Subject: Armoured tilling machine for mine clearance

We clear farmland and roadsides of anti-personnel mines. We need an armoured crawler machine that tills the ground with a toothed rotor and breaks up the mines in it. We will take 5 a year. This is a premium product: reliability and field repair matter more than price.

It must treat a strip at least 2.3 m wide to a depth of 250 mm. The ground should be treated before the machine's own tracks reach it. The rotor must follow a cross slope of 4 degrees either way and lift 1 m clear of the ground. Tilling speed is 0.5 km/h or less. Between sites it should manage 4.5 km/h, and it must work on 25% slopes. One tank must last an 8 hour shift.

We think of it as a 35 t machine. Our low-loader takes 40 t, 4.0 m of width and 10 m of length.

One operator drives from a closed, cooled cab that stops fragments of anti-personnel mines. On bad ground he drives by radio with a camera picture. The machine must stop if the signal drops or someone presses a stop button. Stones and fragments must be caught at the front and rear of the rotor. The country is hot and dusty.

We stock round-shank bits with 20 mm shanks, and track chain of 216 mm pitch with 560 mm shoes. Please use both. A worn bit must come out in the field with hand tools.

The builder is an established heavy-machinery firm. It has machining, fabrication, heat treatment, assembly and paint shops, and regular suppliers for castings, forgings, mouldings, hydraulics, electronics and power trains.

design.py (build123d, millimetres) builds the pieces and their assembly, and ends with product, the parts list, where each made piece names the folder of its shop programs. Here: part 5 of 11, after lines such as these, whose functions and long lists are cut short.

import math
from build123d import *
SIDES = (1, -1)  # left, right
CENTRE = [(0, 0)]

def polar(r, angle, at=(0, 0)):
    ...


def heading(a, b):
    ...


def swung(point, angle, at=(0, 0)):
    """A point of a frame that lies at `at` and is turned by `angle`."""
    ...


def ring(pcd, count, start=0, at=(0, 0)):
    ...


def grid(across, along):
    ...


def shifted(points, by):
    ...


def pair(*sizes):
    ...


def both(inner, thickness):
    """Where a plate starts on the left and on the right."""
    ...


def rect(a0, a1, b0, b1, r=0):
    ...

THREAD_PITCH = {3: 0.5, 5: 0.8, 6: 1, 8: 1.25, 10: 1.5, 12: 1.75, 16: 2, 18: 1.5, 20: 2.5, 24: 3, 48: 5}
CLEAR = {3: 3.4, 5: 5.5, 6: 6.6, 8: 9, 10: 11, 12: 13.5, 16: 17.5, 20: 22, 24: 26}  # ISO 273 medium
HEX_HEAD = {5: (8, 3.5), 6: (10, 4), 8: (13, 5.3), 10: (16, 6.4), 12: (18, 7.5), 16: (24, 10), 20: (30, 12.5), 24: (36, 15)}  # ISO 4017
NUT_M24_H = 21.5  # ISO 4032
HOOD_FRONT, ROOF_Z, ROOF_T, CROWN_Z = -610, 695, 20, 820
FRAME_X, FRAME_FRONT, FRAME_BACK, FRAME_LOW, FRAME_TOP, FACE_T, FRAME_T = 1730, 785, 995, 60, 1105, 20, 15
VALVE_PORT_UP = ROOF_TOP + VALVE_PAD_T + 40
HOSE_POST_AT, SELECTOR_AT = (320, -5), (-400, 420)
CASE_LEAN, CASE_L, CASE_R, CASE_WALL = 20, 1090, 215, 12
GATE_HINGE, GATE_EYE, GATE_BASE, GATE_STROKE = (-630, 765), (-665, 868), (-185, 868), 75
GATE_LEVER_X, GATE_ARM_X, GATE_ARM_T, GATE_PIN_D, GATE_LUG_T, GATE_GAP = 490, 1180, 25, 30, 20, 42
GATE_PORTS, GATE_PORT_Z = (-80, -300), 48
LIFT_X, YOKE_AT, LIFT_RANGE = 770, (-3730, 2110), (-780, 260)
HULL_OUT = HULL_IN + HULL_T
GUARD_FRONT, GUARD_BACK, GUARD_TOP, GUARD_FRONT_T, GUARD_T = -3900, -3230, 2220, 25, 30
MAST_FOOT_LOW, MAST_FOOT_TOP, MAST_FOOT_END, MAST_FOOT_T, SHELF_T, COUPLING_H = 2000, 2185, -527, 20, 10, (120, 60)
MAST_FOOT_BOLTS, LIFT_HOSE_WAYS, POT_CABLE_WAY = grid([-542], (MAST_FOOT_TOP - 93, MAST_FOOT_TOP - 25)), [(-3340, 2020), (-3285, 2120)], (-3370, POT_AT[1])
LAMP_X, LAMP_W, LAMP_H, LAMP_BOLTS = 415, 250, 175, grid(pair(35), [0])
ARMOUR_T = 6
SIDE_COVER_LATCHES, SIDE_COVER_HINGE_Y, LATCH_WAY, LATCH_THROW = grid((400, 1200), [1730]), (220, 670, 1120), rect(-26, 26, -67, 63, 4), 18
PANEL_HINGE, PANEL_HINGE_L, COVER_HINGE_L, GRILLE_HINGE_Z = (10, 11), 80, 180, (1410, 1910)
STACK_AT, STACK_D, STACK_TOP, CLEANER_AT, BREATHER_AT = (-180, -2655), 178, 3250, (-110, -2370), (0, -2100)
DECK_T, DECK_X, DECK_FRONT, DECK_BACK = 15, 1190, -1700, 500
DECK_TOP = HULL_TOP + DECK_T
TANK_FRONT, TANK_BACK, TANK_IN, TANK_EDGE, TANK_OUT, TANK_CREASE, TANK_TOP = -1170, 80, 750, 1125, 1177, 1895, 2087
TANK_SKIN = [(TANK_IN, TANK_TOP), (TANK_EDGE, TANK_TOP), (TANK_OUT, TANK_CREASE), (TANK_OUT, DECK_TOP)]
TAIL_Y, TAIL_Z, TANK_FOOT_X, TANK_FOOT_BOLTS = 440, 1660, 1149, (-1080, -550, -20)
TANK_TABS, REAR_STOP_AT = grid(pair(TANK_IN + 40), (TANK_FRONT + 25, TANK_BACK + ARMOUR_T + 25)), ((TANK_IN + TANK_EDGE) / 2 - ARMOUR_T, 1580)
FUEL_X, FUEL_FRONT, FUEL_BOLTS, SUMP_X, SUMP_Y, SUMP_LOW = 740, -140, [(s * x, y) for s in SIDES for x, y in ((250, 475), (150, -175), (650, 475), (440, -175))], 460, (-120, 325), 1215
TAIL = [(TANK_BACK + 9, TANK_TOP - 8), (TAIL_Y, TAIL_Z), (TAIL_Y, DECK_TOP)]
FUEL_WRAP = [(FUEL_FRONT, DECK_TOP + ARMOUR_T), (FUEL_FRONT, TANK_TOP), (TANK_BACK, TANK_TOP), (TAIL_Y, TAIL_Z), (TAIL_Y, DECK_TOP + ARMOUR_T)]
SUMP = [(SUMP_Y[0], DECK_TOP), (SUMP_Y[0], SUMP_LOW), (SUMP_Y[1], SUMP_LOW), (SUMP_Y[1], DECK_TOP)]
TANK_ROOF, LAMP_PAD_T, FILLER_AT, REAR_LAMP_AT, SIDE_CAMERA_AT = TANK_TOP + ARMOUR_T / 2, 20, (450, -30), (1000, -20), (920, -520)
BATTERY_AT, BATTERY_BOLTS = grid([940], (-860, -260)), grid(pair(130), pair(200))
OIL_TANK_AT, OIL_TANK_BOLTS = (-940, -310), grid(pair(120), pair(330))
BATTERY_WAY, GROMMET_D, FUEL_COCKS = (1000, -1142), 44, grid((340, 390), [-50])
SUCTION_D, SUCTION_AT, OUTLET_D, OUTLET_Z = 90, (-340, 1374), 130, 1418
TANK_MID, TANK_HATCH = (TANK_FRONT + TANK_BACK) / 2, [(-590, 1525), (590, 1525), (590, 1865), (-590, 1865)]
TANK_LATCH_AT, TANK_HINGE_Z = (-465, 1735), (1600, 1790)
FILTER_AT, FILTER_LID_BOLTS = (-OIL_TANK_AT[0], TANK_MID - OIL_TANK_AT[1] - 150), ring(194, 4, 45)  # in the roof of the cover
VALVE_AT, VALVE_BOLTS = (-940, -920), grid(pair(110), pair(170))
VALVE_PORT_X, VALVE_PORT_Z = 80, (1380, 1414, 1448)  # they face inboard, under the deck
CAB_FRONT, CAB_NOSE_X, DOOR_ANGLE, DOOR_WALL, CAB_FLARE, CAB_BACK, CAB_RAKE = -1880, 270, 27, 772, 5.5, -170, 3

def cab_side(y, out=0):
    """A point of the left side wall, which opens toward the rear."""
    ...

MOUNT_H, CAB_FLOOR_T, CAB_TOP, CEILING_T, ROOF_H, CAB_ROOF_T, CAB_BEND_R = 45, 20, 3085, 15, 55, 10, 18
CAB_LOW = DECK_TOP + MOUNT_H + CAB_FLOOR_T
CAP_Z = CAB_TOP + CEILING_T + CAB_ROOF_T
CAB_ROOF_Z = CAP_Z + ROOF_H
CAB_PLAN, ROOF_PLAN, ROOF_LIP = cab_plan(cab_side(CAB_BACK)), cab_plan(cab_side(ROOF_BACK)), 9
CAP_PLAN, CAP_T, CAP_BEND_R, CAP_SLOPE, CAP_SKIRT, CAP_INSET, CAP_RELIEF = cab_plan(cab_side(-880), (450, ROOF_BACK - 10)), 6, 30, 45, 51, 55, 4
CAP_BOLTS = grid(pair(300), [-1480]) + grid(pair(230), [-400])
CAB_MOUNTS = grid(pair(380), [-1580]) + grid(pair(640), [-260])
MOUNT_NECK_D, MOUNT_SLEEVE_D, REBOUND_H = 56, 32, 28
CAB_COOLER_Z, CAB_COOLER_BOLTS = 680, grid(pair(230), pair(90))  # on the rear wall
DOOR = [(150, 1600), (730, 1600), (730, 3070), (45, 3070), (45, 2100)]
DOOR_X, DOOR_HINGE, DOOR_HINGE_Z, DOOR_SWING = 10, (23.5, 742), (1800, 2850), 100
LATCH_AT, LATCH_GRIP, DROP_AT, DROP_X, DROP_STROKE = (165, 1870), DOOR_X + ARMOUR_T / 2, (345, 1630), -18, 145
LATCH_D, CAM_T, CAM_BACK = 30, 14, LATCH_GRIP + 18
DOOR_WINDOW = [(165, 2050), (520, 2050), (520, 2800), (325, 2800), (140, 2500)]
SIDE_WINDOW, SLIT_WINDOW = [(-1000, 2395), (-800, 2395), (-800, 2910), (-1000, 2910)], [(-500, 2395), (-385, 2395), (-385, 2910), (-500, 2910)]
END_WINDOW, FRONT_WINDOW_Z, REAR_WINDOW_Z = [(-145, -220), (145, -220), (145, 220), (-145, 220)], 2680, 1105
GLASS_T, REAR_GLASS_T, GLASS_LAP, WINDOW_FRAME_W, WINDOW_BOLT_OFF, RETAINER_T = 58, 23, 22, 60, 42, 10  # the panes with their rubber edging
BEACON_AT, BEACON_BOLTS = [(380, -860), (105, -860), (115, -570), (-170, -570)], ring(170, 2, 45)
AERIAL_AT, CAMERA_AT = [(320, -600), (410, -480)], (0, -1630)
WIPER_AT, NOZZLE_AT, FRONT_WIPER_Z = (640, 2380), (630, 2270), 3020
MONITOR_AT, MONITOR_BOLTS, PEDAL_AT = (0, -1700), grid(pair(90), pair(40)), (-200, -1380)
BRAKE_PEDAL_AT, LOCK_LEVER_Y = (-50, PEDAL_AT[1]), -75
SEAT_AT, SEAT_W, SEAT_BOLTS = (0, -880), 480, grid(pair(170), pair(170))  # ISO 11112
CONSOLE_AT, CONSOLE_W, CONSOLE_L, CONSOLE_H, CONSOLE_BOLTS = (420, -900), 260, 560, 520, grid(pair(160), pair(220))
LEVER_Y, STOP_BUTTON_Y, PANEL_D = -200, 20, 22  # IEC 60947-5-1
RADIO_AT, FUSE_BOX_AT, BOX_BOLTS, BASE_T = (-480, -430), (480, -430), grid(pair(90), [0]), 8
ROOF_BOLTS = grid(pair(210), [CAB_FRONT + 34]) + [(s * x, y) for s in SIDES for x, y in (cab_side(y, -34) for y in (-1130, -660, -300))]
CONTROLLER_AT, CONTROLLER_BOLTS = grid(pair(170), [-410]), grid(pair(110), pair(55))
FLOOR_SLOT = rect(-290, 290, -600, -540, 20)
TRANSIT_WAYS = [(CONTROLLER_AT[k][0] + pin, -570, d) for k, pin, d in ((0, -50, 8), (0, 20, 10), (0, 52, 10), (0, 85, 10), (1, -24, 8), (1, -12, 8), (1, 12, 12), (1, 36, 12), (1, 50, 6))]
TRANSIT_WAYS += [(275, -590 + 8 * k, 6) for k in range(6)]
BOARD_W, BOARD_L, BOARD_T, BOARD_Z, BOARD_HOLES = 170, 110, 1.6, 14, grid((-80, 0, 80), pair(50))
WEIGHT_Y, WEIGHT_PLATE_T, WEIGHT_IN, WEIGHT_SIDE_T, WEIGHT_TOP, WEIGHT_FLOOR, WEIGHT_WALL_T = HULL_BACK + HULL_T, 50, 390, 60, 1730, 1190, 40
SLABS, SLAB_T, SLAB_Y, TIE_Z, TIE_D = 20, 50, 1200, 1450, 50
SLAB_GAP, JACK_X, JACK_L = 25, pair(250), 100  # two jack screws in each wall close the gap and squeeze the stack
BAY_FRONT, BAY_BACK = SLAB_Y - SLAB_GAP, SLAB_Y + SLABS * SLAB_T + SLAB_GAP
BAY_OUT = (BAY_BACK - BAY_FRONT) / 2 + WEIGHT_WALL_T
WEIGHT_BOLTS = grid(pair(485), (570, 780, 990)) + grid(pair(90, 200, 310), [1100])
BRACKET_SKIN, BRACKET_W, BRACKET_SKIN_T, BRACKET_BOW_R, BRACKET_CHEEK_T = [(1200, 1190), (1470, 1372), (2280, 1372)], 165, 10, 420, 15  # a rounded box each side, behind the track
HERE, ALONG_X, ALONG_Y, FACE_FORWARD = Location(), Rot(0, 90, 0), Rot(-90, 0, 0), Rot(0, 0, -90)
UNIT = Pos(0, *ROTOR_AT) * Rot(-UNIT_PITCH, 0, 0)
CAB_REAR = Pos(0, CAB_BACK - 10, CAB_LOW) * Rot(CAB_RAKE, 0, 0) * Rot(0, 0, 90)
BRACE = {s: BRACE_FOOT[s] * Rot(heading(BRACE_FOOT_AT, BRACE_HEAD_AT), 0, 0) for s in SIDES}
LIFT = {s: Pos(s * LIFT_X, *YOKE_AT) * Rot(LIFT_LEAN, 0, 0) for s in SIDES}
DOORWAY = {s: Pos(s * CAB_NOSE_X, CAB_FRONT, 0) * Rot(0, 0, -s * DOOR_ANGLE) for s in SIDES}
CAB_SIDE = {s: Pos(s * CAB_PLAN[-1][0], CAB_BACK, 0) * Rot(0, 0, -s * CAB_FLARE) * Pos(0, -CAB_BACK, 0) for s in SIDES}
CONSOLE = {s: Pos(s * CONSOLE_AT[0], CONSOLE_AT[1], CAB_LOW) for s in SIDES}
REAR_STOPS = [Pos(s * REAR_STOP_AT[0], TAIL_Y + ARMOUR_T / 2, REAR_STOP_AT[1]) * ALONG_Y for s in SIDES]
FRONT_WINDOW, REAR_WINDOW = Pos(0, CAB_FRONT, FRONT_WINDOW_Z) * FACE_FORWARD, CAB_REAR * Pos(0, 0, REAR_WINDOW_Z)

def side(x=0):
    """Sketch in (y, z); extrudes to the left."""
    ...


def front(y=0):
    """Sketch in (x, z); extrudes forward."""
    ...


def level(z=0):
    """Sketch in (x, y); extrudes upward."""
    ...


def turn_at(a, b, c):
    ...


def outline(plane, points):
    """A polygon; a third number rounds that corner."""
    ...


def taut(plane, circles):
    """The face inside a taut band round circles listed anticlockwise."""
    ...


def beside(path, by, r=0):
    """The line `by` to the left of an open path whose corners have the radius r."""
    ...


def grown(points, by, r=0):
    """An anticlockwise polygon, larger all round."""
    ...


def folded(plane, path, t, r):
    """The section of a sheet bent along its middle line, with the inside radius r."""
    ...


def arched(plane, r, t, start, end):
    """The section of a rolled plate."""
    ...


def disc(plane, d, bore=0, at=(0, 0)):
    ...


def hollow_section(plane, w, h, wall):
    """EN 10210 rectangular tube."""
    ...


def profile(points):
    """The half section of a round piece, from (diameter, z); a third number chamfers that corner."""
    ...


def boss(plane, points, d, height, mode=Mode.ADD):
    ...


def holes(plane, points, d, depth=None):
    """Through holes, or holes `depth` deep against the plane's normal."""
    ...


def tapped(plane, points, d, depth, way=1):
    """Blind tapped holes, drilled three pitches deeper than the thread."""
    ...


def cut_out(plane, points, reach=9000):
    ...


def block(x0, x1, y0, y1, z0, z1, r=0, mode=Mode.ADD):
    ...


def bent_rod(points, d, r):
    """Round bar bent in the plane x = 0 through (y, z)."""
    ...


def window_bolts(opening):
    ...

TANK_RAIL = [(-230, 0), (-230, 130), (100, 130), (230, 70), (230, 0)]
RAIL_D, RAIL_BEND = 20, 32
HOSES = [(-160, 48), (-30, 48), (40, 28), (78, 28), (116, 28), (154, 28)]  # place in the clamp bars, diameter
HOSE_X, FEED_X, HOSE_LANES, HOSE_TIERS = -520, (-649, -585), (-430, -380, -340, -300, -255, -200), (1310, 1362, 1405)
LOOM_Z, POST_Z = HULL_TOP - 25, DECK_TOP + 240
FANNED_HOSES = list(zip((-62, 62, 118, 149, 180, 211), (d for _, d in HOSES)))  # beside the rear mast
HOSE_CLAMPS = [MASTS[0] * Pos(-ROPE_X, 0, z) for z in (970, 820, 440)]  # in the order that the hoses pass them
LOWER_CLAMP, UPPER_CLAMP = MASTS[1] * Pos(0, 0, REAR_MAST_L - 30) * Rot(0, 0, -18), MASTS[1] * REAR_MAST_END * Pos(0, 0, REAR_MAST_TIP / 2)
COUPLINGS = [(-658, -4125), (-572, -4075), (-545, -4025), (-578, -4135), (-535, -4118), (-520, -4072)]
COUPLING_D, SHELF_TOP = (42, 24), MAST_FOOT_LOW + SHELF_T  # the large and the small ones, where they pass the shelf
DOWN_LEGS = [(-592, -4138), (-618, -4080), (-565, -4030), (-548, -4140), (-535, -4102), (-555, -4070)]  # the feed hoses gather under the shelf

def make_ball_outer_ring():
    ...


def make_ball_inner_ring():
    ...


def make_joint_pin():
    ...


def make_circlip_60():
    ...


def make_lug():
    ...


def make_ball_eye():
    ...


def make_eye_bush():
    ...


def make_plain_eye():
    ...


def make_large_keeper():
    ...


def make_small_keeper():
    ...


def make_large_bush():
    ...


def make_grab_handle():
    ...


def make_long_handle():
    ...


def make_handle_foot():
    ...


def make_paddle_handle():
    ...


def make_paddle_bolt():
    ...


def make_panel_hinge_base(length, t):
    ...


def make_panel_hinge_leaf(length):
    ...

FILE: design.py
def make_rain_cap():
    with BuildPart() as piece:
        revolve(profile([(STACK_D, -45), (STACK_D + 12, -45), (STACK_D + 12, 0), (STACK_D + 24, 0), (STACK_D + 24, 6), (0, 6), (0, 0), (STACK_D, 0)]))
        extrude(outline(side(), [(20, 6), (100, 6), (100, -15), (250, -25), (250, 85), (110, 50)]), 3, both=True)
    return piece.part


def make_stack_band():
    with BuildPart() as piece:
        extrude(disc(level(), STACK_D + 8, STACK_D), 45)
        block(-12, 12, STACK_D / 2 + 2, STACK_D / 2 + 28, 0, 45)
    return piece.part


def make_precleaner():
    with BuildPart() as piece:
        revolve(profile([(152, -50), (170, -50), (170, -25), (205, -20), (205, 0), (300, 0), (300, 135, 8), (0, 135), (0, 0), (152, 0)]))
    return piece.part


def make_breather_cap():
    with BuildPart() as piece:
        revolve(profile([(127, -40), (140, -40), (140, 30), (225, 30), (225, 48), (170, 75), (80, 90), (0, 92), (0, 0), (127, 0)]))
    return piece.part


# ---------------------------------------------------------------- tanks and their covers
def make_tank_cover_skin():
    with BuildPart() as piece:
        extrude(folded(front(), TANK_SKIN, ARMOUR_T, CAB_BEND_R), (TANK_BACK - TANK_FRONT) / 2, both=True)
        cut_out(side(), grown(TANK_HATCH, -32, 25))
        holes(level(), [FILTER_AT], 166)
        holes(level(), shifted(FILTER_LID_BOLTS, FILTER_AT), 6)
    return piece.part


def make_tank_hatch():
    with BuildPart() as piece:
        extrude(outline(side(), grown(TANK_HATCH, 0, 12)), ARMOUR_T / 2, both=True)  # the batteries lie behind the left one, main valve and oil gauge behind the right
        cut_out(side(), shifted([(z, -y, r) for y, z, r in LATCH_WAY], TANK_LATCH_AT))
    return piece.part


def make_striker():
    with BuildPart() as piece:
        block(-2 * ARMOUR_T - 4, -2 * ARMOUR_T, -30, 30, -123, -93)
    return piece.part


def make_filter_lid():
    with BuildPart() as piece:
        extrude(disc(level(), 220), ARMOUR_T)  # over the return filter on the right, over a battery on the left
        holes(level(), FILTER_LID_BOLTS, CLEAR[6])
    return piece.part


def make_tank_cover_front():
    with BuildPart() as piece:
        extrude(outline(front(), beside(TANK_SKIN, ARMOUR_T / 2, CAB_BEND_R + ARMOUR_T / 2) + [(TANK_IN, DECK_TOP)]), ARMOUR_T / 2, both=True)
    return piece.part


def make_tank_cover_tail():
    with BuildPart() as piece:
        extrude(folded(side(), TAIL, ARMOUR_T, CAB_BEND_R), (TANK_EDGE - TANK_IN) / 2, both=True)
        holes(front(), [(0, REAR_STOP_AT[1])], PANEL_D + 0.5)
    return piece.part


def make_tail_side():
    with BuildPart() as piece:
        edge = beside(TAIL, ARMOUR_T / 2, CAB_BEND_R + ARMOUR_T / 2)
        extrude(outline(side(), edge + [(TANK_BACK + ARMOUR_T, DECK_TOP), (TANK_BACK + ARMOUR_T, edge[0][1])]), ARMOUR_T)
    return piece.part


def make_tank_cover_foot():
    with BuildPart() as piece:
        block(-25, 25, TANK_FRONT + 40, TANK_BACK - 50, DECK_TOP, DECK_TOP + 15)
        holes(level(), grid([0], TANK_FOOT_BOLTS), 12)
    return piece.part


def make_tank_cover_tab():
    with BuildPart() as piece:
        block(-25, 25, -25, 25, 0, 15)
        holes(level(), CENTRE, 12)
    return piece.part


def make_tank_rail():
    with BuildPart() as piece:
        bent_rod(TANK_RAIL, RAIL_D, RAIL_BEND)
    return piece.part


def make_lamp_pad():
    with BuildPart() as piece:
        block(-55, 55, -65, 25, 0, LAMP_PAD_T, 8)
        holes(level(), LAMP_BOLTS, 10)
    return piece.part


def make_side_camera():
    with BuildPart() as piece:
        block(-50, 50, -60, 18, 0, 6, 6)
        block(-95, 95, -240, -25, 6, 215, 8)
        boss(front(-240), [(0, 105)], 110, 12)
        holes(front(-252), [(0, 105)], 84, 30)
        holes(level(), LAMP_BOLTS, CLEAR[10])
    return piece.part


def make_fuel_tank_wrap():
    with BuildPart() as piece:
        extrude(folded(side(), FUEL_WRAP, ARMOUR_T, CAB_BEND_R), FUEL_X - ARMOUR_T, both=True)
        holes(level(), [FILLER_AT], 80)
    return piece.part


def make_fuel_tank_end():
    with BuildPart() as piece:
        extrude(outline(side(), beside(FUEL_WRAP, ARMOUR_T / 2, CAB_BEND_R + ARMOUR_T / 2)), ARMOUR_T)
    return piece.part


def make_fuel_tank_floor():
    with BuildPart() as piece:
        block(-FUEL_X, FUEL_X, FUEL_FRONT - 58, DECK_BACK, DECK_TOP, DECK_TOP + ARMOUR_T)
        cut_out(level(), rect(20 - SUMP_X, SUMP_X - 20, SUMP_Y[0] + 20, SUMP_Y[1] - 20, 30))
        holes(level(), FUEL_BOLTS, CLEAR[12])
    return piece.part


def make_fuel_sump():
    with BuildPart() as piece:
        extrude(folded(side(), SUMP, ARMOUR_T, CAB_BEND_R), SUMP_X, both=True)  # 490 l with the tank
        holes(level(), FUEL_COCKS, 11)
    return piece.part


def make_fuel_cock():
    with BuildPart() as piece:
        block(-15, 15, -25, 15, -36, 0)  # feed and return
        block(-5, 5, -8, 60, -42, -36)
    return piece.part


def make_fuel_sump_end():
    with BuildPart() as piece:
        extrude(outline(side(), beside(SUMP, -ARMOUR_T / 2, CAB_BEND_R + ARMOUR_T / 2)), ARMOUR_T)
    return piece.part


def make_fuel_filler():
    with BuildPart() as piece:
        revolve(profile([(80, 0), (92, 0), (92, 50), (120, 50), (120, 85, 6), (0, 85), (0, 50), (80, 50)]))
    return piece.part


def make_battery():
    with BuildPart() as piece:
        block(-150, 150, -255, 255, 0, 8, 10)
        block(-110, 110, -250, 250, 8, 220, 10)
        boss(level(220), grid([60], pair(200)), 18, 20)
        holes(level(), BATTERY_BOLTS, CLEAR[12])
    return piece.part


def make_terminal_fuse():
    with BuildPart() as piece:
        block(-45, 18, -18, 18, 0, 20)
        holes(level(), CENTRE, 18)
    return piece.part


def make_grommet():
    with BuildPart() as piece:
        revolve(profile([(30, -GUARD_T), (GROMMET_D, -GUARD_T), (GROMMET_D, 0), (52, 0), (52, 4), (30, 4)]))
    return piece.part


def make_oil_tank():
    with BuildPart() as piece:
        block(-160, 160, -355, 355, 0, 8, 10)
        block(-165, 165, -305, 305, 8, 480, 25)
        boss(level(480), [(0, 150)], 150, 50)  # return filter
        boss(level(480), [(0, -150)], 70, 50)  # breather
        boss(level(), [(0, SUCTION_AT[0] - OIL_TANK_AT[1])], OUTLET_D, OUTLET_Z - SUCTION_D / 2 - 8 - DECK_TOP)  # outlet elbow
        holes(level(), OIL_TANK_BOLTS, CLEAR[12])
    return piece.part


def make_main_valve():
    with BuildPart() as piece:
        block(-130, 130, -190, 190, 0, 8, 10)
        block(-90, 90, -150, 150, 8, 260, 10)
        boss(side(-160), grid((-90, 0, 90), [180]), 45, 320)
        block(0, VALVE_PORT_X, -140, 140, VALVE_PORT_Z[0] - 20 - DECK_TOP, 0, 5)  # port block
        holes(level(), VALVE_BOLTS, CLEAR[12])
    return piece.part


# ---------------------------------------------------------------- cab
def make_cab_mount():
    with BuildPart() as piece:
        revolve(profile([(MOUNT_SLEEVE_D, -DECK_T), (MOUNT_NECK_D, -DECK_T), (MOUNT_NECK_D, 0), (110, 0, 4), (110, MOUNT_H, 4), (MOUNT_SLEEVE_D, MOUNT_H)]))  # as fitted; its neck keeps the sleeve off the deck
    return piece.part


def make_rebound_rubber():
    with BuildPart() as piece:
        revolve(profile([(MOUNT_SLEEVE_D, 0), (88, 0, 4), (88, REBOUND_H, 4), (MOUNT_SLEEVE_D, REBOUND_H)]))  # as fitted
    return piece.part


def make_mount_sleeve():
    with BuildPart() as piece:
        extrude(disc(level(), MOUNT_SLEEVE_D, CLEAR[20]), REBOUND_H + DECK_T + MOUNT_H)
    return piece.part


def make_cab_floor():
    with BuildPart() as piece:
        extrude(outline(level(CAB_LOW - CAB_FLOOR_T), beside(CAB_PLAN, -15, 25)), CAB_FLOOR_T)
        holes(level(), CAB_MOUNTS, 20)
        holes(level(), shifted(SEAT_BOLTS, SEAT_AT), CLEAR[12])
        holes(level(), shifted(LAMP_BOLTS, BRAKE_PEDAL_AT) + [p for x in pair(CONSOLE_AT[0]) for p in shifted(CONSOLE_BOLTS, (x, CONSOLE_AT[1]))] + shifted(MONITOR_BOLTS, MONITOR_AT) + shifted(LAMP_BOLTS, PEDAL_AT), 10)
        holes(level(), [p for at in CONTROLLER_AT for p in shifted(CONTROLLER_BOLTS, at)] + shifted(BOX_BOLTS, RADIO_AT) + shifted(BOX_BOLTS, FUSE_BOX_AT), 6)
        cut_out(level(), FLOOR_SLOT)
    return piece.part


def make_cable_transit():
    with BuildPart() as piece:
        extrude(outline(level(CAB_LOW - CAB_FLOOR_T), FLOOR_SLOT), CAB_FLOOR_T)
        for x, y, d in TRANSIT_WAYS:
            holes(level(), [(x, y)], d)
        block(-282, 282, -595, -545, CAB_LOW - 12, CAB_LOW, 15, Mode.SUBTRACT)
    return piece.part


def make_cab_shell():
    with BuildPart() as piece:
        extrude(folded(level(CAB_LOW), CAB_PLAN, ARMOUR_T, CAB_BEND_R), CAB_TOP - CAB_LOW)
        cut_out(Plane(FRONT_WINDOW * side().location), grown(END_WINDOW, 0, 15), 20)
        for s in SIDES:
            cut_out(Plane(DOORWAY[s] * side().location), grown(DOOR, -18, 20), 20)
            wall = Plane(CAB_SIDE[s] * side().location)
            cut_out(wall, [(CAB_BACK, CAB_LOW), (0, CAB_LOW), (0, 2 * CAB_TOP), polar(CAB_TOP, 90 + CAB_RAKE, (CAB_BACK, CAB_LOW))], 20)
            for opening in (SIDE_WINDOW, SLIT_WINDOW):
                cut_out(wall, grown(opening, 0, 15), 20)
                holes(wall.offset(10), window_bolts(opening), CLEAR[10], 20)
        holes(front(CAB_FRONT - 10), shifted(window_bolts(END_WINDOW), (0, FRONT_WINDOW_Z)) + [(0, FRONT_WIPER_Z)], CLEAR[10], 20)
    return piece.part


def make_cab_rear_wall():
    with BuildPart() as piece:
        high = (CAB_TOP - CAB_LOW) / math.cos(math.radians(CAB_RAKE)) - 0.3
        foot, head = (cab_side(point(CAB_REAR, -ARMOUR_T / 2, 0, z)[1], -ARMOUR_T / 2)[0] for z in (0, high))
        extrude(outline(side(), [(-foot, 0.3), (foot, 0.3), (head, high), (-head, high)]), ARMOUR_T / 2, both=True)
        cut_out(side(), shifted(grown(END_WINDOW, 0, 15), (0, REAR_WINDOW_Z)))
        holes(side(), shifted(window_bolts(END_WINDOW), (0, REAR_WINDOW_Z)), CLEAR[10])
        holes(side(), shifted(CAB_COOLER_BOLTS, (0, CAB_COOLER_Z)), CLEAR[8])
        for y, k in grid(both(20, 180), range(-3, 4)):  # air in and out
            cut_out(side(), shifted(rect(0, 180, -6, 6, 4), (y, CAB_COOLER_Z + 26 * k)))
    return piece.part


def make_cab_cooler():
    with BuildPart() as piece:
        extrude(outline(side(-ARMOUR_T / 2), rect(-260, 260, -120, 120, 15)), -200)
        tapped(side(-ARMOUR_T / 2), CAB_COOLER_BOLTS, 8, 18)
    return piece.part


def make_cab_ceiling():
    with BuildPart() as piece:
        extrude(outline(level(CAB_TOP), beside(ROOF_PLAN, -ROOF_LIP, 25)), CEILING_T)
        cut_out(level(), grown(ROOF_PLAN, -55, 30))
        holes(level(), ROOF_BOLTS, 12)
    return piece.part


def make_roof_cap():
    """One sheet, its skirts bent down all round; the corners are closed by welding."""
    with BuildPart() as piece:
        top, mitre = grown(CAP_PLAN, -CAP_INSET), math.cos(math.radians(CAP_SLOPE))
        extrude(outline(level(CAB_ROOF_Z - CAP_T), top), CAP_T)
        for before, a, b, after in zip(*(top[k:] + top[:k] for k in range(4))):
            edge, length = Pos(*a[:2], CAB_ROOF_Z - CAP_T - CAP_BEND_R) * Rot(0, 0, heading(a, b)), math.dist(a, b)
            extrude(arched(Plane(edge * side(CAP_RELIEF).location), CAP_BEND_R, CAP_T, 90, 90 + CAP_SLOPE), length - 2 * CAP_RELIEF, dir=way(edge, X))
            first, last = (CAP_SKIRT * mitre * math.tan(math.radians(turn_at(*corner) / 2)) for corner in ((before, a, b), (a, b, after)))
            skirt = [(CAP_RELIEF, 0), (CAP_RELIEF - first, -CAP_SKIRT), (length - CAP_RELIEF + last, -CAP_SKIRT), (length - CAP_RELIEF, 0)]
            extrude(outline(Plane(edge * Rot(CAP_SLOPE, 0, 0) * Pos(0, 0, CAP_BEND_R)), skirt), CAP_T)
        holes(level(), [p for at in BEACON_AT + [CAMERA_AT] for p in shifted(BEACON_BOLTS, at)], 8)
        holes(level(), BEACON_AT + [CAMERA_AT], 22)
        holes(level(), AERIAL_AT, 16)
        holes(level(), CAP_BOLTS, CLEAR[10])
    return piece.part


def make_roof_spacer():
    with BuildPart() as piece:
        extrude(disc(level(), 45, 25), ROOF_H - CAP_T)
    return piece.part


def make_cab_roof():
    with BuildPart() as piece:
        extrude(outline(level(CAP_Z - CAB_ROOF_T), beside(ROOF_PLAN, -ROOF_LIP, 25)), CAB_ROOF_T)
        holes(level(), BEACON_AT + [CAMERA_AT] + AERIAL_AT, 22)  # cable ways
        holes(level(), CAP_BOLTS, 10)
        holes(level(), ROOF_BOLTS, CLEAR[12])
    return piece.part


def make_door():
    with BuildPart() as piece:
        extrude(outline(side(), grown(DOOR, 0, 15)), ARMOUR_T / 2, both=True)
        cut_out(side(), grown(DOOR_WINDOW, 0, 15))
        holes(side(), window_bolts(DOOR_WINDOW) + [WIPER_AT], CLEAR[10])
        holes(side(), [NOZZLE_AT], PANEL_D + 0.5)
        holes(side(), [LATCH_AT], LATCH_D + 0.5)
    return piece.part


def make_hinge_pin_leaf():
    with BuildPart() as piece:
        boss(level(-70), CENTRE, 28, 69.8)
        block(ARMOUR_T / 2 - DOOR_HINGE[0], 0, -4, 22, -70, -0.2)
        boss(level(-1), CENTRE, 14, 66)
        boss(level(64.2), CENTRE, 22, 6)
    return piece.part


def make_hinge_door_leaf():
    with BuildPart() as piece:
        boss(level(), CENTRE, 28, 64)
        block(-10.5, 0, -80, 0, 0, 64)
        holes(level(), CENTRE, 14.2)
    return piece.part


def make_door_stay_bracket():
    with BuildPart() as piece:
        extrude(hollow_section(front(), 40, 60, 4), 115, both=True)
    return piece.part


def make_washer_nozzle():
    with BuildPart() as piece:
        revolve(profile([(0, -25), (PANEL_D, -25), (PANEL_D, ARMOUR_T / 2), (40, ARMOUR_T / 2), (34, 22), (0, 22)]))  # its hose and bottle are left out
    return piece.part


def make_door_seal():
    with BuildPart() as piece:
        extrude(outline(side(), grown(DOOR, -2, 30)), 3, both=True)  # the shut door squeezes it to 4
        cut_out(side(), grown(DOOR, -16, 16))
    return piece.part


def make_latch_bush():
    with BuildPart() as piece:
        revolve(profile([(20.2, 0.2 - LATCH_GRIP), (LATCH_D, 0.2 - LATCH_GRIP), (LATCH_D, ARMOUR_T / 2), (48, ARMOUR_T / 2), (42, 12), (20.2, 12)]))
    return piece.part

def make_latch_handle():
    with BuildPart() as piece:
        revolve(profile([(0, -LATCH_GRIP - 4), (29, -LATCH_GRIP - 4), (29, -LATCH_GRIP), (20, -LATCH_GRIP), (20, 12.2), (32, 12.2), (32, 42), (0, 42)]))
        extrude(taut(level(32), [(0, 0, 12), (0, 100, 8)]), 10)
        block(-9, 9, -9, 9, 0.5 - CAM_BACK, -LATCH_GRIP - 4)
        tapped(level(0.5 - CAM_BACK), CENTRE, 12, 24, -1)
    return piece.part


def make_latch_cam():
    with BuildPart() as piece:
        extrude(taut(level(-CAM_BACK), [(0, -58, 18), (0, 0, 26), (0, 85, 14), (0, 0, 26)]), CAM_T)
        extrude(outline(front(-40), [(-14, -LATCH_GRIP - 4), (14, -LATCH_GRIP - 4), (3, -LATCH_GRIP), (-3, -LATCH_GRIP)]), 28)
        cut_out(level(), rect(-9.1, 9.1, -9.1, 9.1))
    return piece.part


def make_latch_screw():
    with BuildPart() as piece:
        revolve(profile([(0, -20), (12, -20), (12, 0), (32, 0), (32, 3), (0, 3)]))
        extrude(outline(level(3), ring(20.8, 6)), 7.5)
    return piece.part


def make_latch_nut():
    with BuildPart() as piece:
        extrude(outline(level(-8), ring(47.3, 6)), 8)
        holes(level(), CENTRE, LATCH_D)
    return piece.part


def make_drop_bolt_guide():
    with BuildPart() as piece:
        block(-15, -DROP_X - ARMOUR_T / 2, -15, 15, 0, 200)  # the bolt drops into the deck and holds the door open
        holes(level(), CENTRE, 16.2)
        boss(level(20), CENTRE, 22.2, DROP_STROKE + 15, Mode.SUBTRACT)
        boss(level(), CENTRE, 24, 15, Mode.SUBTRACT)
    return piece.part


def make_drop_bolt_sleeve():
    with BuildPart() as piece:
        extrude(disc(level(), 24, 15), 15)  # it grips the bolt with about 60 N, ten times its weight
    return piece.part


def make_drop_bolt():
    with BuildPart() as piece:
        knob = 200 + DROP_STROKE
        revolve(profile([(0, 0), (16, 0, 2), (16, knob), (26, knob), (26, knob + 15, 3), (0, knob + 15)]))
        boss(level(20 + DROP_STROKE), CENTRE, 22, 15)
    return piece.part


def make_wiper():
    with BuildPart() as piece:
        revolve(profile([(0, -20), (10, -20), (10, ARMOUR_T / 2), (34, ARMOUR_T / 2), (30, 36), (0, 36)]))
        extrude(taut(level(24), [(0, 0, 13), (0, 400, 5)]), 8)
        block(-3, 3, 220, 400, -ARMOUR_T / 2, 24)
    return piece.part


def make_wiper_motor():
    with BuildPart() as piece:
        boss(level(-ARMOUR_T / 2), CENTRE, 70, -57)
        tapped(level(-ARMOUR_T / 2), CENTRE, 10, 25)
    return piece.part


def make_window_frame(opening):
    with BuildPart() as piece:
        extrude(outline(side(), grown(opening, WINDOW_FRAME_W, 25)), ARMOUR_T / 2, both=True)
        cut_out(side(), grown(opening, 0, 15))
        holes(side(), window_bolts(opening), CLEAR[10])
    return piece.part


def make_retainer(opening):
    """The tapped frame that clamps a pane from inside"""
    with BuildPart() as piece:
        extrude(outline(side(), grown(opening, WINDOW_FRAME_W, 25)), RETAINER_T / 2, both=True)
        cut_out(side(), grown(opening, 0, 15))
        holes(side(), window_bolts(opening), 10)
    return piece.part


def make_pane(opening, thickness):
    with BuildPart() as piece:
        extrude(outline(side(), grown(opening, GLASS_LAP, 20)), thickness / 2, both=True)
    return piece.part


def make_door_window_frame():
    return make_window_frame(DOOR_WINDOW)


def make_side_window_frame():
    return make_window_frame(SIDE_WINDOW)


def make_slit_window_frame():
    return make_window_frame(SLIT_WINDOW)


def make_end_window_frame():
    return make_window_frame(END_WINDOW)


def make_door_pane_retainer():
    return make_retainer(DOOR_WINDOW)


def make_side_pane_retainer():
    return make_retainer(SIDE_WINDOW)


def make_slit_pane_retainer():
    return make_retainer(SLIT_WINDOW)


def make_end_pane_retainer():
    return make_retainer(END_WINDOW)


def make_beacon():
    with BuildPart() as piece:
        revolve(profile([(0, 0), (195, 0), (195, 8), (140, 8), (140, 90), (146, 92), (146, 102), (138, 104), (134, 225, 12), (0, 228)]))
        holes(level(), BEACON_BOLTS, CLEAR[8])
    return piece.part


def make_aerial(length):
    with BuildPart() as piece:
        revolve(profile([(0, -18), (16, -18), (16, 0), (36, 0), (30, 60), (14, 70), (14, 200), (7, 205), (5, length), (0, length)]))
    return piece.part


def make_roof_camera():
    with BuildPart() as piece:
        revolve(profile([(0, 0), (195, 0), (195, 8), (110, 8), (100, 110), (60, 125), (60, 160), (0, 160)]))
        extrude(taut(front(90), [(-55, 225, 80), (55, 225, 80)]), 180)
        cut_out(front(-90), rect(-35, 35, 170, 280, 10), 12)
        holes(level(8), BEACON_BOLTS, CLEAR[8], 8)
    return piece.part


def make_seat():
    with BuildPart() as piece:
        block(-200, 200, -200, 200, 0, 10, 15)
        block(-140, 140, -140, 140, 10, 340, 20)
        extrude(outline(side(), [(-270, 340, 20), (250, 340, 30), (360, 1080, 40), (260, 1090, 40), (160, 460, 40), (-270, 480, 40)]), SEAT_W / 2, both=True)
        holes(level(10), SEAT_BOLTS, 12, 10)
    return piece.part


def make_console_side():
    with BuildPart() as piece:
        half, top = CONSOLE_W / 2, CONSOLE_H - 4.5
        extrude(folded(front(), [(half - 40, top), (half, top), (half, 1.5), (half + 50, 1.5)], 3, 4), CONSOLE_L / 2, both=True)
        holes(level(), CONSOLE_BOLTS, CLEAR[10])
    return piece.part


def make_console_top():
    with BuildPart() as piece:
        block(-CONSOLE_W / 2, CONSOLE_W / 2, -CONSOLE_L / 2, CONSOLE_L / 2, CONSOLE_H - 3, CONSOLE_H, 8)
        holes(level(), grid([0], (LEVER_Y, LOCK_LEVER_Y, STOP_BUTTON_Y)), PANEL_D + 0.5)
    return piece.part


def make_lock_lever():
    with BuildPart() as piece:
        revolve(profile([(0, -40), (PANEL_D, -40), (PANEL_D, 0), (56, 0), (56, 30, 8), (14, 30), (14, 130), (34, 140), (34, 180, 8), (0, 180)]))
    return piece.part


def make_control_lever():
    with BuildPart() as piece:
        revolve(profile([(0, -40), (PANEL_D, -40), (PANEL_D, 0), (100, 0), (96, 15), (30, 80), (26, 110), (46, 130), (46, 210, 10), (0, 210)]))
    return piece.part


def make_panel_nut():
    with BuildPart() as piece:
        extrude(outline(level(-8), ring(34.6, 6)), 8)
        holes(level(), CENTRE, PANEL_D)
    return piece.part


def make_controller_base():
    with BuildPart() as piece:
        block(-122, 122, -70, 70, 0, BASE_T, 8)
        holes(level(), BOARD_HOLES, 3)
        holes(level(), CONTROLLER_BOLTS, CLEAR[6])
    return piece.part


def make_board_spacer():
    with BuildPart() as piece:
        extrude(disc(level(), 7, 3.2), BOARD_Z - BASE_T)
    return piece.part


def make_controller_board():
    with BuildPart() as piece:
        block(-BOARD_W / 2, BOARD_W / 2, -BOARD_L / 2, BOARD_L / 2, 0, BOARD_T)
        holes(level(), BOARD_HOLES, 3.2)
    return piece.part


def make_board_screw():
    with BuildPart() as piece:
        revolve(profile([(0, -12), (3, -12), (3, 0), (5.6, 0), (5.6, 2.4, 1.2), (0, 2.4)]))
    return piece.part


def make_controller_cover():
    with BuildPart() as piece:
        block(-122, 122, -70, 70, 0, 4, 8)
        block(-95, 95, -65, 65, 4, 50, 8)
        block(-92, 92, -62, 62, 0, 47, 5, Mode.SUBTRACT)
        holes(level(), CONTROLLER_BOLTS, CLEAR[6])
        cut_out(front(-65), rect(-75, 75, 10, 26, 7), 5)
    return piece.part


def make_radio_receiver():
    with BuildPart() as piece:
        block(-102, 102, -55, 55, 0, 4, 8)
        block(-78, 78, -55, 55, 4, 80, 8)
        holes(level(), BOX_BOLTS, CLEAR[6])
    return piece.part


def make_fuse_box():
    with BuildPart() as piece:
        block(-102, 102, -55, 55, 0, 4, 8)
        block(-78, 78, -55, 55, 4, 95, 8)
        holes(level(), BOX_BOLTS, CLEAR[6])
    return piece.part


def make_stop_button():
    with BuildPart() as piece:
        revolve(profile([(0, -40), (PANEL_D, -40), (PANEL_D, 0), (30, 0), (30, 18), (42, 18), (42, 32, 4), (0, 32)]))
    return piece.part


def make_fuel_dial():
    with BuildPart() as piece:
        revolve(profile([(0, -40), (PANEL_D, -40), (PANEL_D, 0), (50, 0), (44, 22, 2), (0, 22)]))
    return piece.part


def make_monitor():
    with BuildPart() as piece:
        block(-110, 110, -60, 60, 0, 10, 10)
        block(-60, 60, -40, 40, 10, 640, 10)
        extrude(outline(side(), [(-50, 640), (90, 640), (90, 670), (-10, 810), (-50, 810)]), 70, both=True)
        holes(level(), MONITOR_BOLTS, CLEAR[10])
    return piece.part


def make_brake_pedal():
    with BuildPart() as piece:
        block(-60, 60, -200, 18, 0, 6, 6)
        extrude(outline(side(), [(-200, 6), (-25, 6), (-25, 40), (-200, 160)]), 55, both=True)
        holes(level(), LAMP_BOLTS, CLEAR[10])
    return piece.part


def make_decelerator_pedal():
    with BuildPart() as piece:
        block(-50, 50, -200, 18, 0, 6, 6)
        extrude(outline(side(), [(-200, 6), (-25, 6), (-25, 25), (-200, 130)]), 45, both=True)
        holes(level(), LAMP_BOLTS, CLEAR[10])
    return piece.part


# ---------------------------------------------------------------- counterweight
def make_weight_mounting_plate():
    with BuildPart() as piece:
        extrude(outline(front(WEIGHT_Y + WEIGHT_PLATE_T), rect(-HULL_OUT - 10, HULL_OUT + 10, 520, 1270, 20)), WEIGHT_PLATE_T)
        holes(front(), WEIGHT_BOLTS, CLEAR[24])
    return piece.part


def make_weight_side():
    with BuildPart() as piece:
        root, under = WEIGHT_Y + WEIGHT_PLATE_T, WEIGHT_FLOOR - WEIGHT_WALL_T - 10
        extrude(outline(side(), [(root, 546), (660, 546, 60), (1190, 740, 40), (1390, under, 330), (2300, under, 20), (2400, WEIGHT_TOP, 50), (710, WEIGHT_TOP, 50), (710, 1500, 80), (550, 1210, 50), (root, 1250)]), WEIGHT_SIDE_T)
        holes(side(), [(780, 1660), (2320, 1660)], 64)  # lifting holes
    return piece.part


def make_weight_floor():
    with BuildPart() as piece:
        block(-WEIGHT_IN, WEIGHT_IN, BAY_FRONT - WEIGHT_WALL_T, BAY_BACK + WEIGHT_WALL_T, WEIGHT_FLOOR - WEIGHT_WALL_T, WEIGHT_FLOOR)
    return piece.part


def make_weight_wall():
    with BuildPart() as piece:
        block(-WEIGHT_IN, WEIGHT_IN, 0, WEIGHT_WALL_T, WEIGHT_FLOOR, WEIGHT_TOP - 10)
        holes(front(), [(0, TIE_Z)], TIE_D + 2)
        holes(front(), grid(JACK_X, [TIE_Z]), 24)
    return piece.part


def make_weight_slab():
    with BuildPart() as piece:
        half, top = WEIGHT_IN - 2, WEIGHT_TOP - 85
        extrude(outline(front(), [(-half, WEIGHT_FLOOR, 20), (half, WEIGHT_FLOOR, 20), (half, top), (70, top, 20), (50, WEIGHT_TOP + 45, 30), (-50, WEIGHT_TOP + 45, 30), (-70, top, 20), (-half, top)]), SLAB_T)
        holes(front(), [(0, TIE_Z), (0, WEIGHT_TOP - 10)], TIE_D + 2)
    return piece.part


def make_weight_tie_bar():
    with BuildPart() as piece:
        end = BAY_OUT - 1
        extrude(disc(front(), TIE_D), end, both=True)
        for s in SIDES:
            tapped(front(-s * end), CENTRE, 20, 40, s)
    return piece.part


def make_nut_m24():
    with BuildPart() as piece:
        extrude(outline(level(), ring(HEX_HEAD[24][0] / math.cos(math.pi / 6), 6)), NUT_M24_H)
        holes(level(), CENTRE, 24)
    return piece.part


def make_rear_bracket_skin():
    with BuildPart() as piece:
        back, top = BRACKET_SKIN[-1]
        middle = ((BRACKET_SKIN[1][0] + back) / 2, top)
        extrude(folded(side(), [*BRACKET_SKIN[:2], middle], BRACKET_SKIN_T, BRACKET_BOW_R), BRACKET_W)
        extrude(folded(side(), [middle, (back, top), (back, WEIGHT_FLOOR - 20)], BRACKET_SKIN_T, 2 * BRACKET_SKIN_T), BRACKET_W)
    return piece.part


def make_rear_bracket_cheek():
    with BuildPart() as piece:
        nose, bow, (back, top) = beside(BRACKET_SKIN, BRACKET_SKIN_T / 2, BRACKET_BOW_R + BRACKET_SKIN_T / 2)
        back, low = back + BRACKET_SKIN_T, WEIGHT_FLOOR - WEIGHT_WALL_T
        extrude(outline(side(), [(back, top), bow, nose, (nose[0], low, 15), (back, low, 15)]), BRACKET_CHEEK_T)
    return piece.part


def make_weight_upper_rib():
    with BuildPart() as piece:
        extrude(folded(side(), [(WEIGHT_Y + WEIGHT_PLATE_T, 1075), (660, 1075), (1270, 1480), (1560, 1480)], 25, 80), 60)
    return piece.part


def make_weight_lower_rib():
    with BuildPart() as piece:
        block(0, 60, WEIGHT_Y + WEIGHT_PLATE_T, 1160, 855, 880)
    return piece.part


def make_bolt(d, length):
    """ISO 4017 hexagon bolt."""
    flats, high = HEX_HEAD[d]
    with BuildPart() as piece:
        extrude(outline(level(), ring(flats / math.cos(math.pi / 6), 6)), high)
        boss(level(), CENTRE, d, -length)
    return piece.part


# ---------------------------------------------------------------- words for the product
S235, S355, C45, ALLOY, WEAR, BRONZE = "mild steel S235", "structural steel S355", "steel C45", "alloy steel 42CrMo4", "wear steel 450 HB", "phosphor bronze"
ARMOUR = WEAR
WHITE, GREY, SOOT, BRIGHT, RUBBER, HOSE, GLASS = "white paint", "grey paint", "#3a3a42 paint", "steel", "black rubber", "#6b665a rubber", "#101416 plastic"
ABOVE, BELOW, LEFT, RIGHT, AHEAD, BEHIND = (0, 0, 1), (0, 0, -1), (1, 0, 0), (-1, 0, 0), (0, -1, 0), (0, 1, 0)
X, Y, Z = (1, 0, 0), (0, 1, 0), (0, 0, 1)
HANDS = (("left", 1, 1), ("right", -1, 2))  # name, sign of x, number of the copy


def made(folder, material, finish=WHITE, **more):
    return {"folder": folder, "material": material, "finish": finish, **more}


def bought(name, grams, finish=BRIGHT, material="steel", **more):
    return {"bought": name, "grams": grams, "finish": finish, "material": material, **more}


def bolt(d, length):
    return {"bought": f"ISO4017 M{d}x{length}", "finish": WHITE}


def thread(d, start, end, male=False, pitch=None):
    return {"male": male, "d": d, "pitch": pitch or THREAD_PITCH.get(d, 1.5), "from": start, "to": end}


def each(piece, first, last):
    return [f"{piece}-{k}" for k in range(first, last + 1)]


def joined(how, to, *copies):
    return [[copy, to, how] for copy in copies]


def put(comes_from, travel, *copies):
    return {"put": copies, "from": comes_from, "travel": travel}


def steer(moves, *copies):
    return {"put": copies, "path": [[length * k for k in direction] for direction, length in moves]}


def joint(name, kind, on, moves, at, axis, **more):
    return {"name": name, "type": kind, "on": on, "moves": moves, "at": at, "axis": axis, **more}


def point(frame, x, y, z):
    return tuple((frame * Pos(x, y, z)).position)


def way(frame, direction):
    return tuple((frame * Pos(*direction)).position - frame.position)


def laid(body, frame, *corners, bend=60):
    """Points of a cable that runs straight between corners and rounds each of them."""
    spans = [(Vector(a), Vector(b) - Vector(a)) for a, b in zip(corners, corners[1:])]
    points = []
    for k, (start, span) in enumerate(spans):
        share = min(bend / span.length, 0.48 if 0 < k < len(spans) - 1 else 0.95)
        for along in (share if k else 0, 1 - share if k < len(spans) - 1 else 1):
            points.append([body, point(frame, *(start + span * along)), way(frame, span.normalized())])
    return points


def cable(d, *legs, finish=RUBBER):
    return {"d": d, "finish": finish, "through": [p for leg in legs for p in leg]}


def through(body, clamp, x, toward):
    """A hose on its way through a bar clamp."""
    return [[body, point(clamp, x, 0, 25 * s * toward[2]), way(clamp, toward)] for s in (-1, 1)]


def arch_hose(k, *on_hood):
    """A hose from its coupling up the rear mast, over the arch and through the bulkhead on the rear frame."""
    (x, d), beside_mast, large = HOSES[k], FANNED_HOSES[k][0], k < 2
    rising = [["hull", (*COUPLINGS[k], SHELF_TOP + COUPLING_H[not large]), ABOVE], *through("hull", LOWER_CLAMP, beside_mast, ABOVE), *through("hull", UPPER_CLAMP, beside_mast, ABOVE) * large]
    falling = [p for at in HOSE_CLAMPS for p in through("rotor unit", at, x, BELOW)]
    crown = [["hull", (x - 580, -4400, 3065) if large else (x - 650, -4400, 2955), AHEAD]]
    foot = laid("rotor unit", UNIT, (HOSE_X + x, FRAME_FRONT - 105, FRAME_TOP + 60), (HOSE_X + x, FRAME_FRONT - 105, on_hood[0][2]), *on_hood, bend=170)
    return cable(d, rising, crown, falling, foot, finish=HOSE)


def line(d, *corners, body="hull", frame=HERE):
    """A cable or hose that lies on one body."""
    return cable(d, laid(body, frame, *corners, bend=3.5 * d), finish=RUBBER if body == "hull" else HOSE)


def from_valve(lane, tier):
    """From the port block of the main valve, inside the tray and through the hull side to its lane beside the engine."""
    y = VALVE_AT[1] - 115 + 46 * lane
    return (VALVE_AT[0] + VALVE_PORT_X, y, VALVE_PORT_Z[tier]), (HOSE_LANES[lane], y, HOSE_TIERS[tier])


def to_coupling(k, z):
    """Forward beside the guard, and up to its coupling under the shelf."""
    return (FEED_X[k > 1], -3900, z), (*DOWN_LEGS[k], z), (*DOWN_LEGS[k], MAST_FOOT_LOW - 290), (*COUPLINGS[k], MAST_FOOT_LOW - 110), (*COUPLINGS[k], SHELF_TOP - 45)


def feed_hose(k, *start, d=None):
    """From its source through the side of the guard."""
    z = HOSE_TIERS[k % 3]
    return line(d or HOSES[k][1], *start, (HOSE_LANES[k // 3], -3320 - 35 * (k // 3), z), (FEED_X[k > 1], -3570, z), *to_coupling(k, z))


def lift_hose(name, s, tier):
    lane, (y, z), port = 2 + (s > 0), LIFT_HOSE_WAYS[tier], (-460, 230)[tier]
    x = HOSE_LANES[lane]
    inside = laid("hull", HERE, *from_valve(lane, tier), (x, y, HOSE_TIERS[tier]), (x, y, z), (s * 610, y, z), bend=95)
    slack = [["hull", (s * 730, -3190, 1850), BELOW], ["hull", (s * LIFT_X, -3520, 1490), AHEAD]] * (not tier)
    return cable(28, inside, slack, laid(f"{name} lift barrel", LIFT[s], (0, 230, port), (0, 125, port)), finish=WHITE)


def tilt_hose(k):
    y, port = SELECTOR_AT[1] + 20 - 40 * k, (740, 260)[k]
    over = laid("rotor unit", UNIT, (SELECTOR_AT[0] - 75, y, VALVE_PORT_UP), (-1160 - 40 * k, y, VALVE_PORT_UP), (-1160 - 40 * k, 720, FRAME_TOP + 22), (-1300 - 40 * k, FRAME_BACK + 40, FRAME_TOP + 22), bend=70)
    return cable(22, over, laid("tilt barrel", BRACE[-1], (0, port, -170), (0, port, -125)))


def gate_hose(s, k):
    """From the selector valve flat across the crown, and into the port from its inner side."""
    x, y, z = SELECTOR_AT[0] + s * (55 - 30 * k), GATE_BASE[0] + GATE_PORTS[k], CROWN_Z + 10
    lane = SELECTOR_AT[0] + 135 + s * (30 - 20 * k)
    fall = (s * GATE_LEVER_X - s * 70, y, GATE_BASE[1] + GATE_PORT_Z)
    across = [(lane, y + 10, z), (GATE_LEVER_X - 330, y, z)] if s > 0 else [(lane, y + 70, z + 25)]
    return line(16, (x, SELECTOR_AT[1] - 45, VALVE_PORT_UP), (x, 290, VALVE_PORT_UP), (lane, 170, z), (lane, -70, z), *across, fall, (s * (GATE_LEVER_X - 13), *fall[1:]), body="rotor unit", frame=UNIT)


def from_board(k, pin, y=-570):
    """From a plug of the travel (0) or the work controller (1) out through its gland."""
    x, z = CONTROLLER_AT[k][0] + pin, CAB_LOW + BOARD_Z + 10
    return (x, CONTROLLER_AT[k][1] - 48, z), (x, y, z)


def under_floor(k, pin, z=LOOM_Z):
    return *from_board(k, pin), (CONTROLLER_AT[k][0] + pin, -570, z)


def from_fuses(k, z):
    """From the front of the fuse box down through the cab floor."""
    x, high = FUSE_BOX_AT[0] - 30 + 16 * k, CAB_LOW + 30 + 10 * k
    return (x, FUSE_BOX_AT[1] - 55, high), (x, -590 + 8 * k, high), (275, -590 + 8 * k, high), (275, -590 + 8 * k, z)


def to_ceiling(box, k, top):
    return (box[0] - 60 + 15 * k, box[1] + 20, CAB_LOW + top), (box[0] - 60 + 15 * k, box[1] + 20, CAB_TOP - 20)


def to_console(k, s, y):
    """From a controller to the lever or dial in the console beside it."""
    x = s * CONSOLE_AT[0] + (10 if y == LEVER_Y else -10)
    return line(6, *from_board(k, -25 + 5 * (y == LEVER_Y), -520), (x, -520, CAB_LOW + 10), point(CONSOLE[s], 0, y, 10), point(CONSOLE[s], 0, y, CONSOLE_H - 40))


def to_rear_stop(s, z):
    """Between fuel tank and cover to the back of a stop button."""
    return (s * (TANK_IN - 5), 330, z), point(REAR_STOPS[s < 0], 0, 0, -110), point(REAR_STOPS[s < 0], 0, 0, -40)


def on_motor(x, y, z):
    return x, *swung((y, CASE_L + z), -CASE_LEAN)


if __name__ == "__main__":
    ball_outer_ring = make_ball_outer_ring()
    ball_inner_ring = make_ball_inner_ring()
    joint_pin = make_joint_pin()
    circlip_60 = make_circlip_60()
    lug = make_lug()
    ball_eye = make_ball_eye()
    eye_bush = make_eye_bush()
    plain_eye = make_plain_eye()
    large_keeper = make_large_keeper()
    small_keeper = make_small_keeper()
    large_bush = make_large_bush()
    grab_handle = make_grab_handle()
    long_handle = make_long_handle()
    handle_foot = make_handle_foot()
    paddle_handle = make_paddle_handle()
    paddle_bolt = make_paddle_bolt()
    panel_hinge_base = make_panel_hinge_base(PANEL_HINGE_L, ARMOUR_T)
    panel_hinge_leaf = make_panel_hinge_leaf(PANEL_HINGE_L)
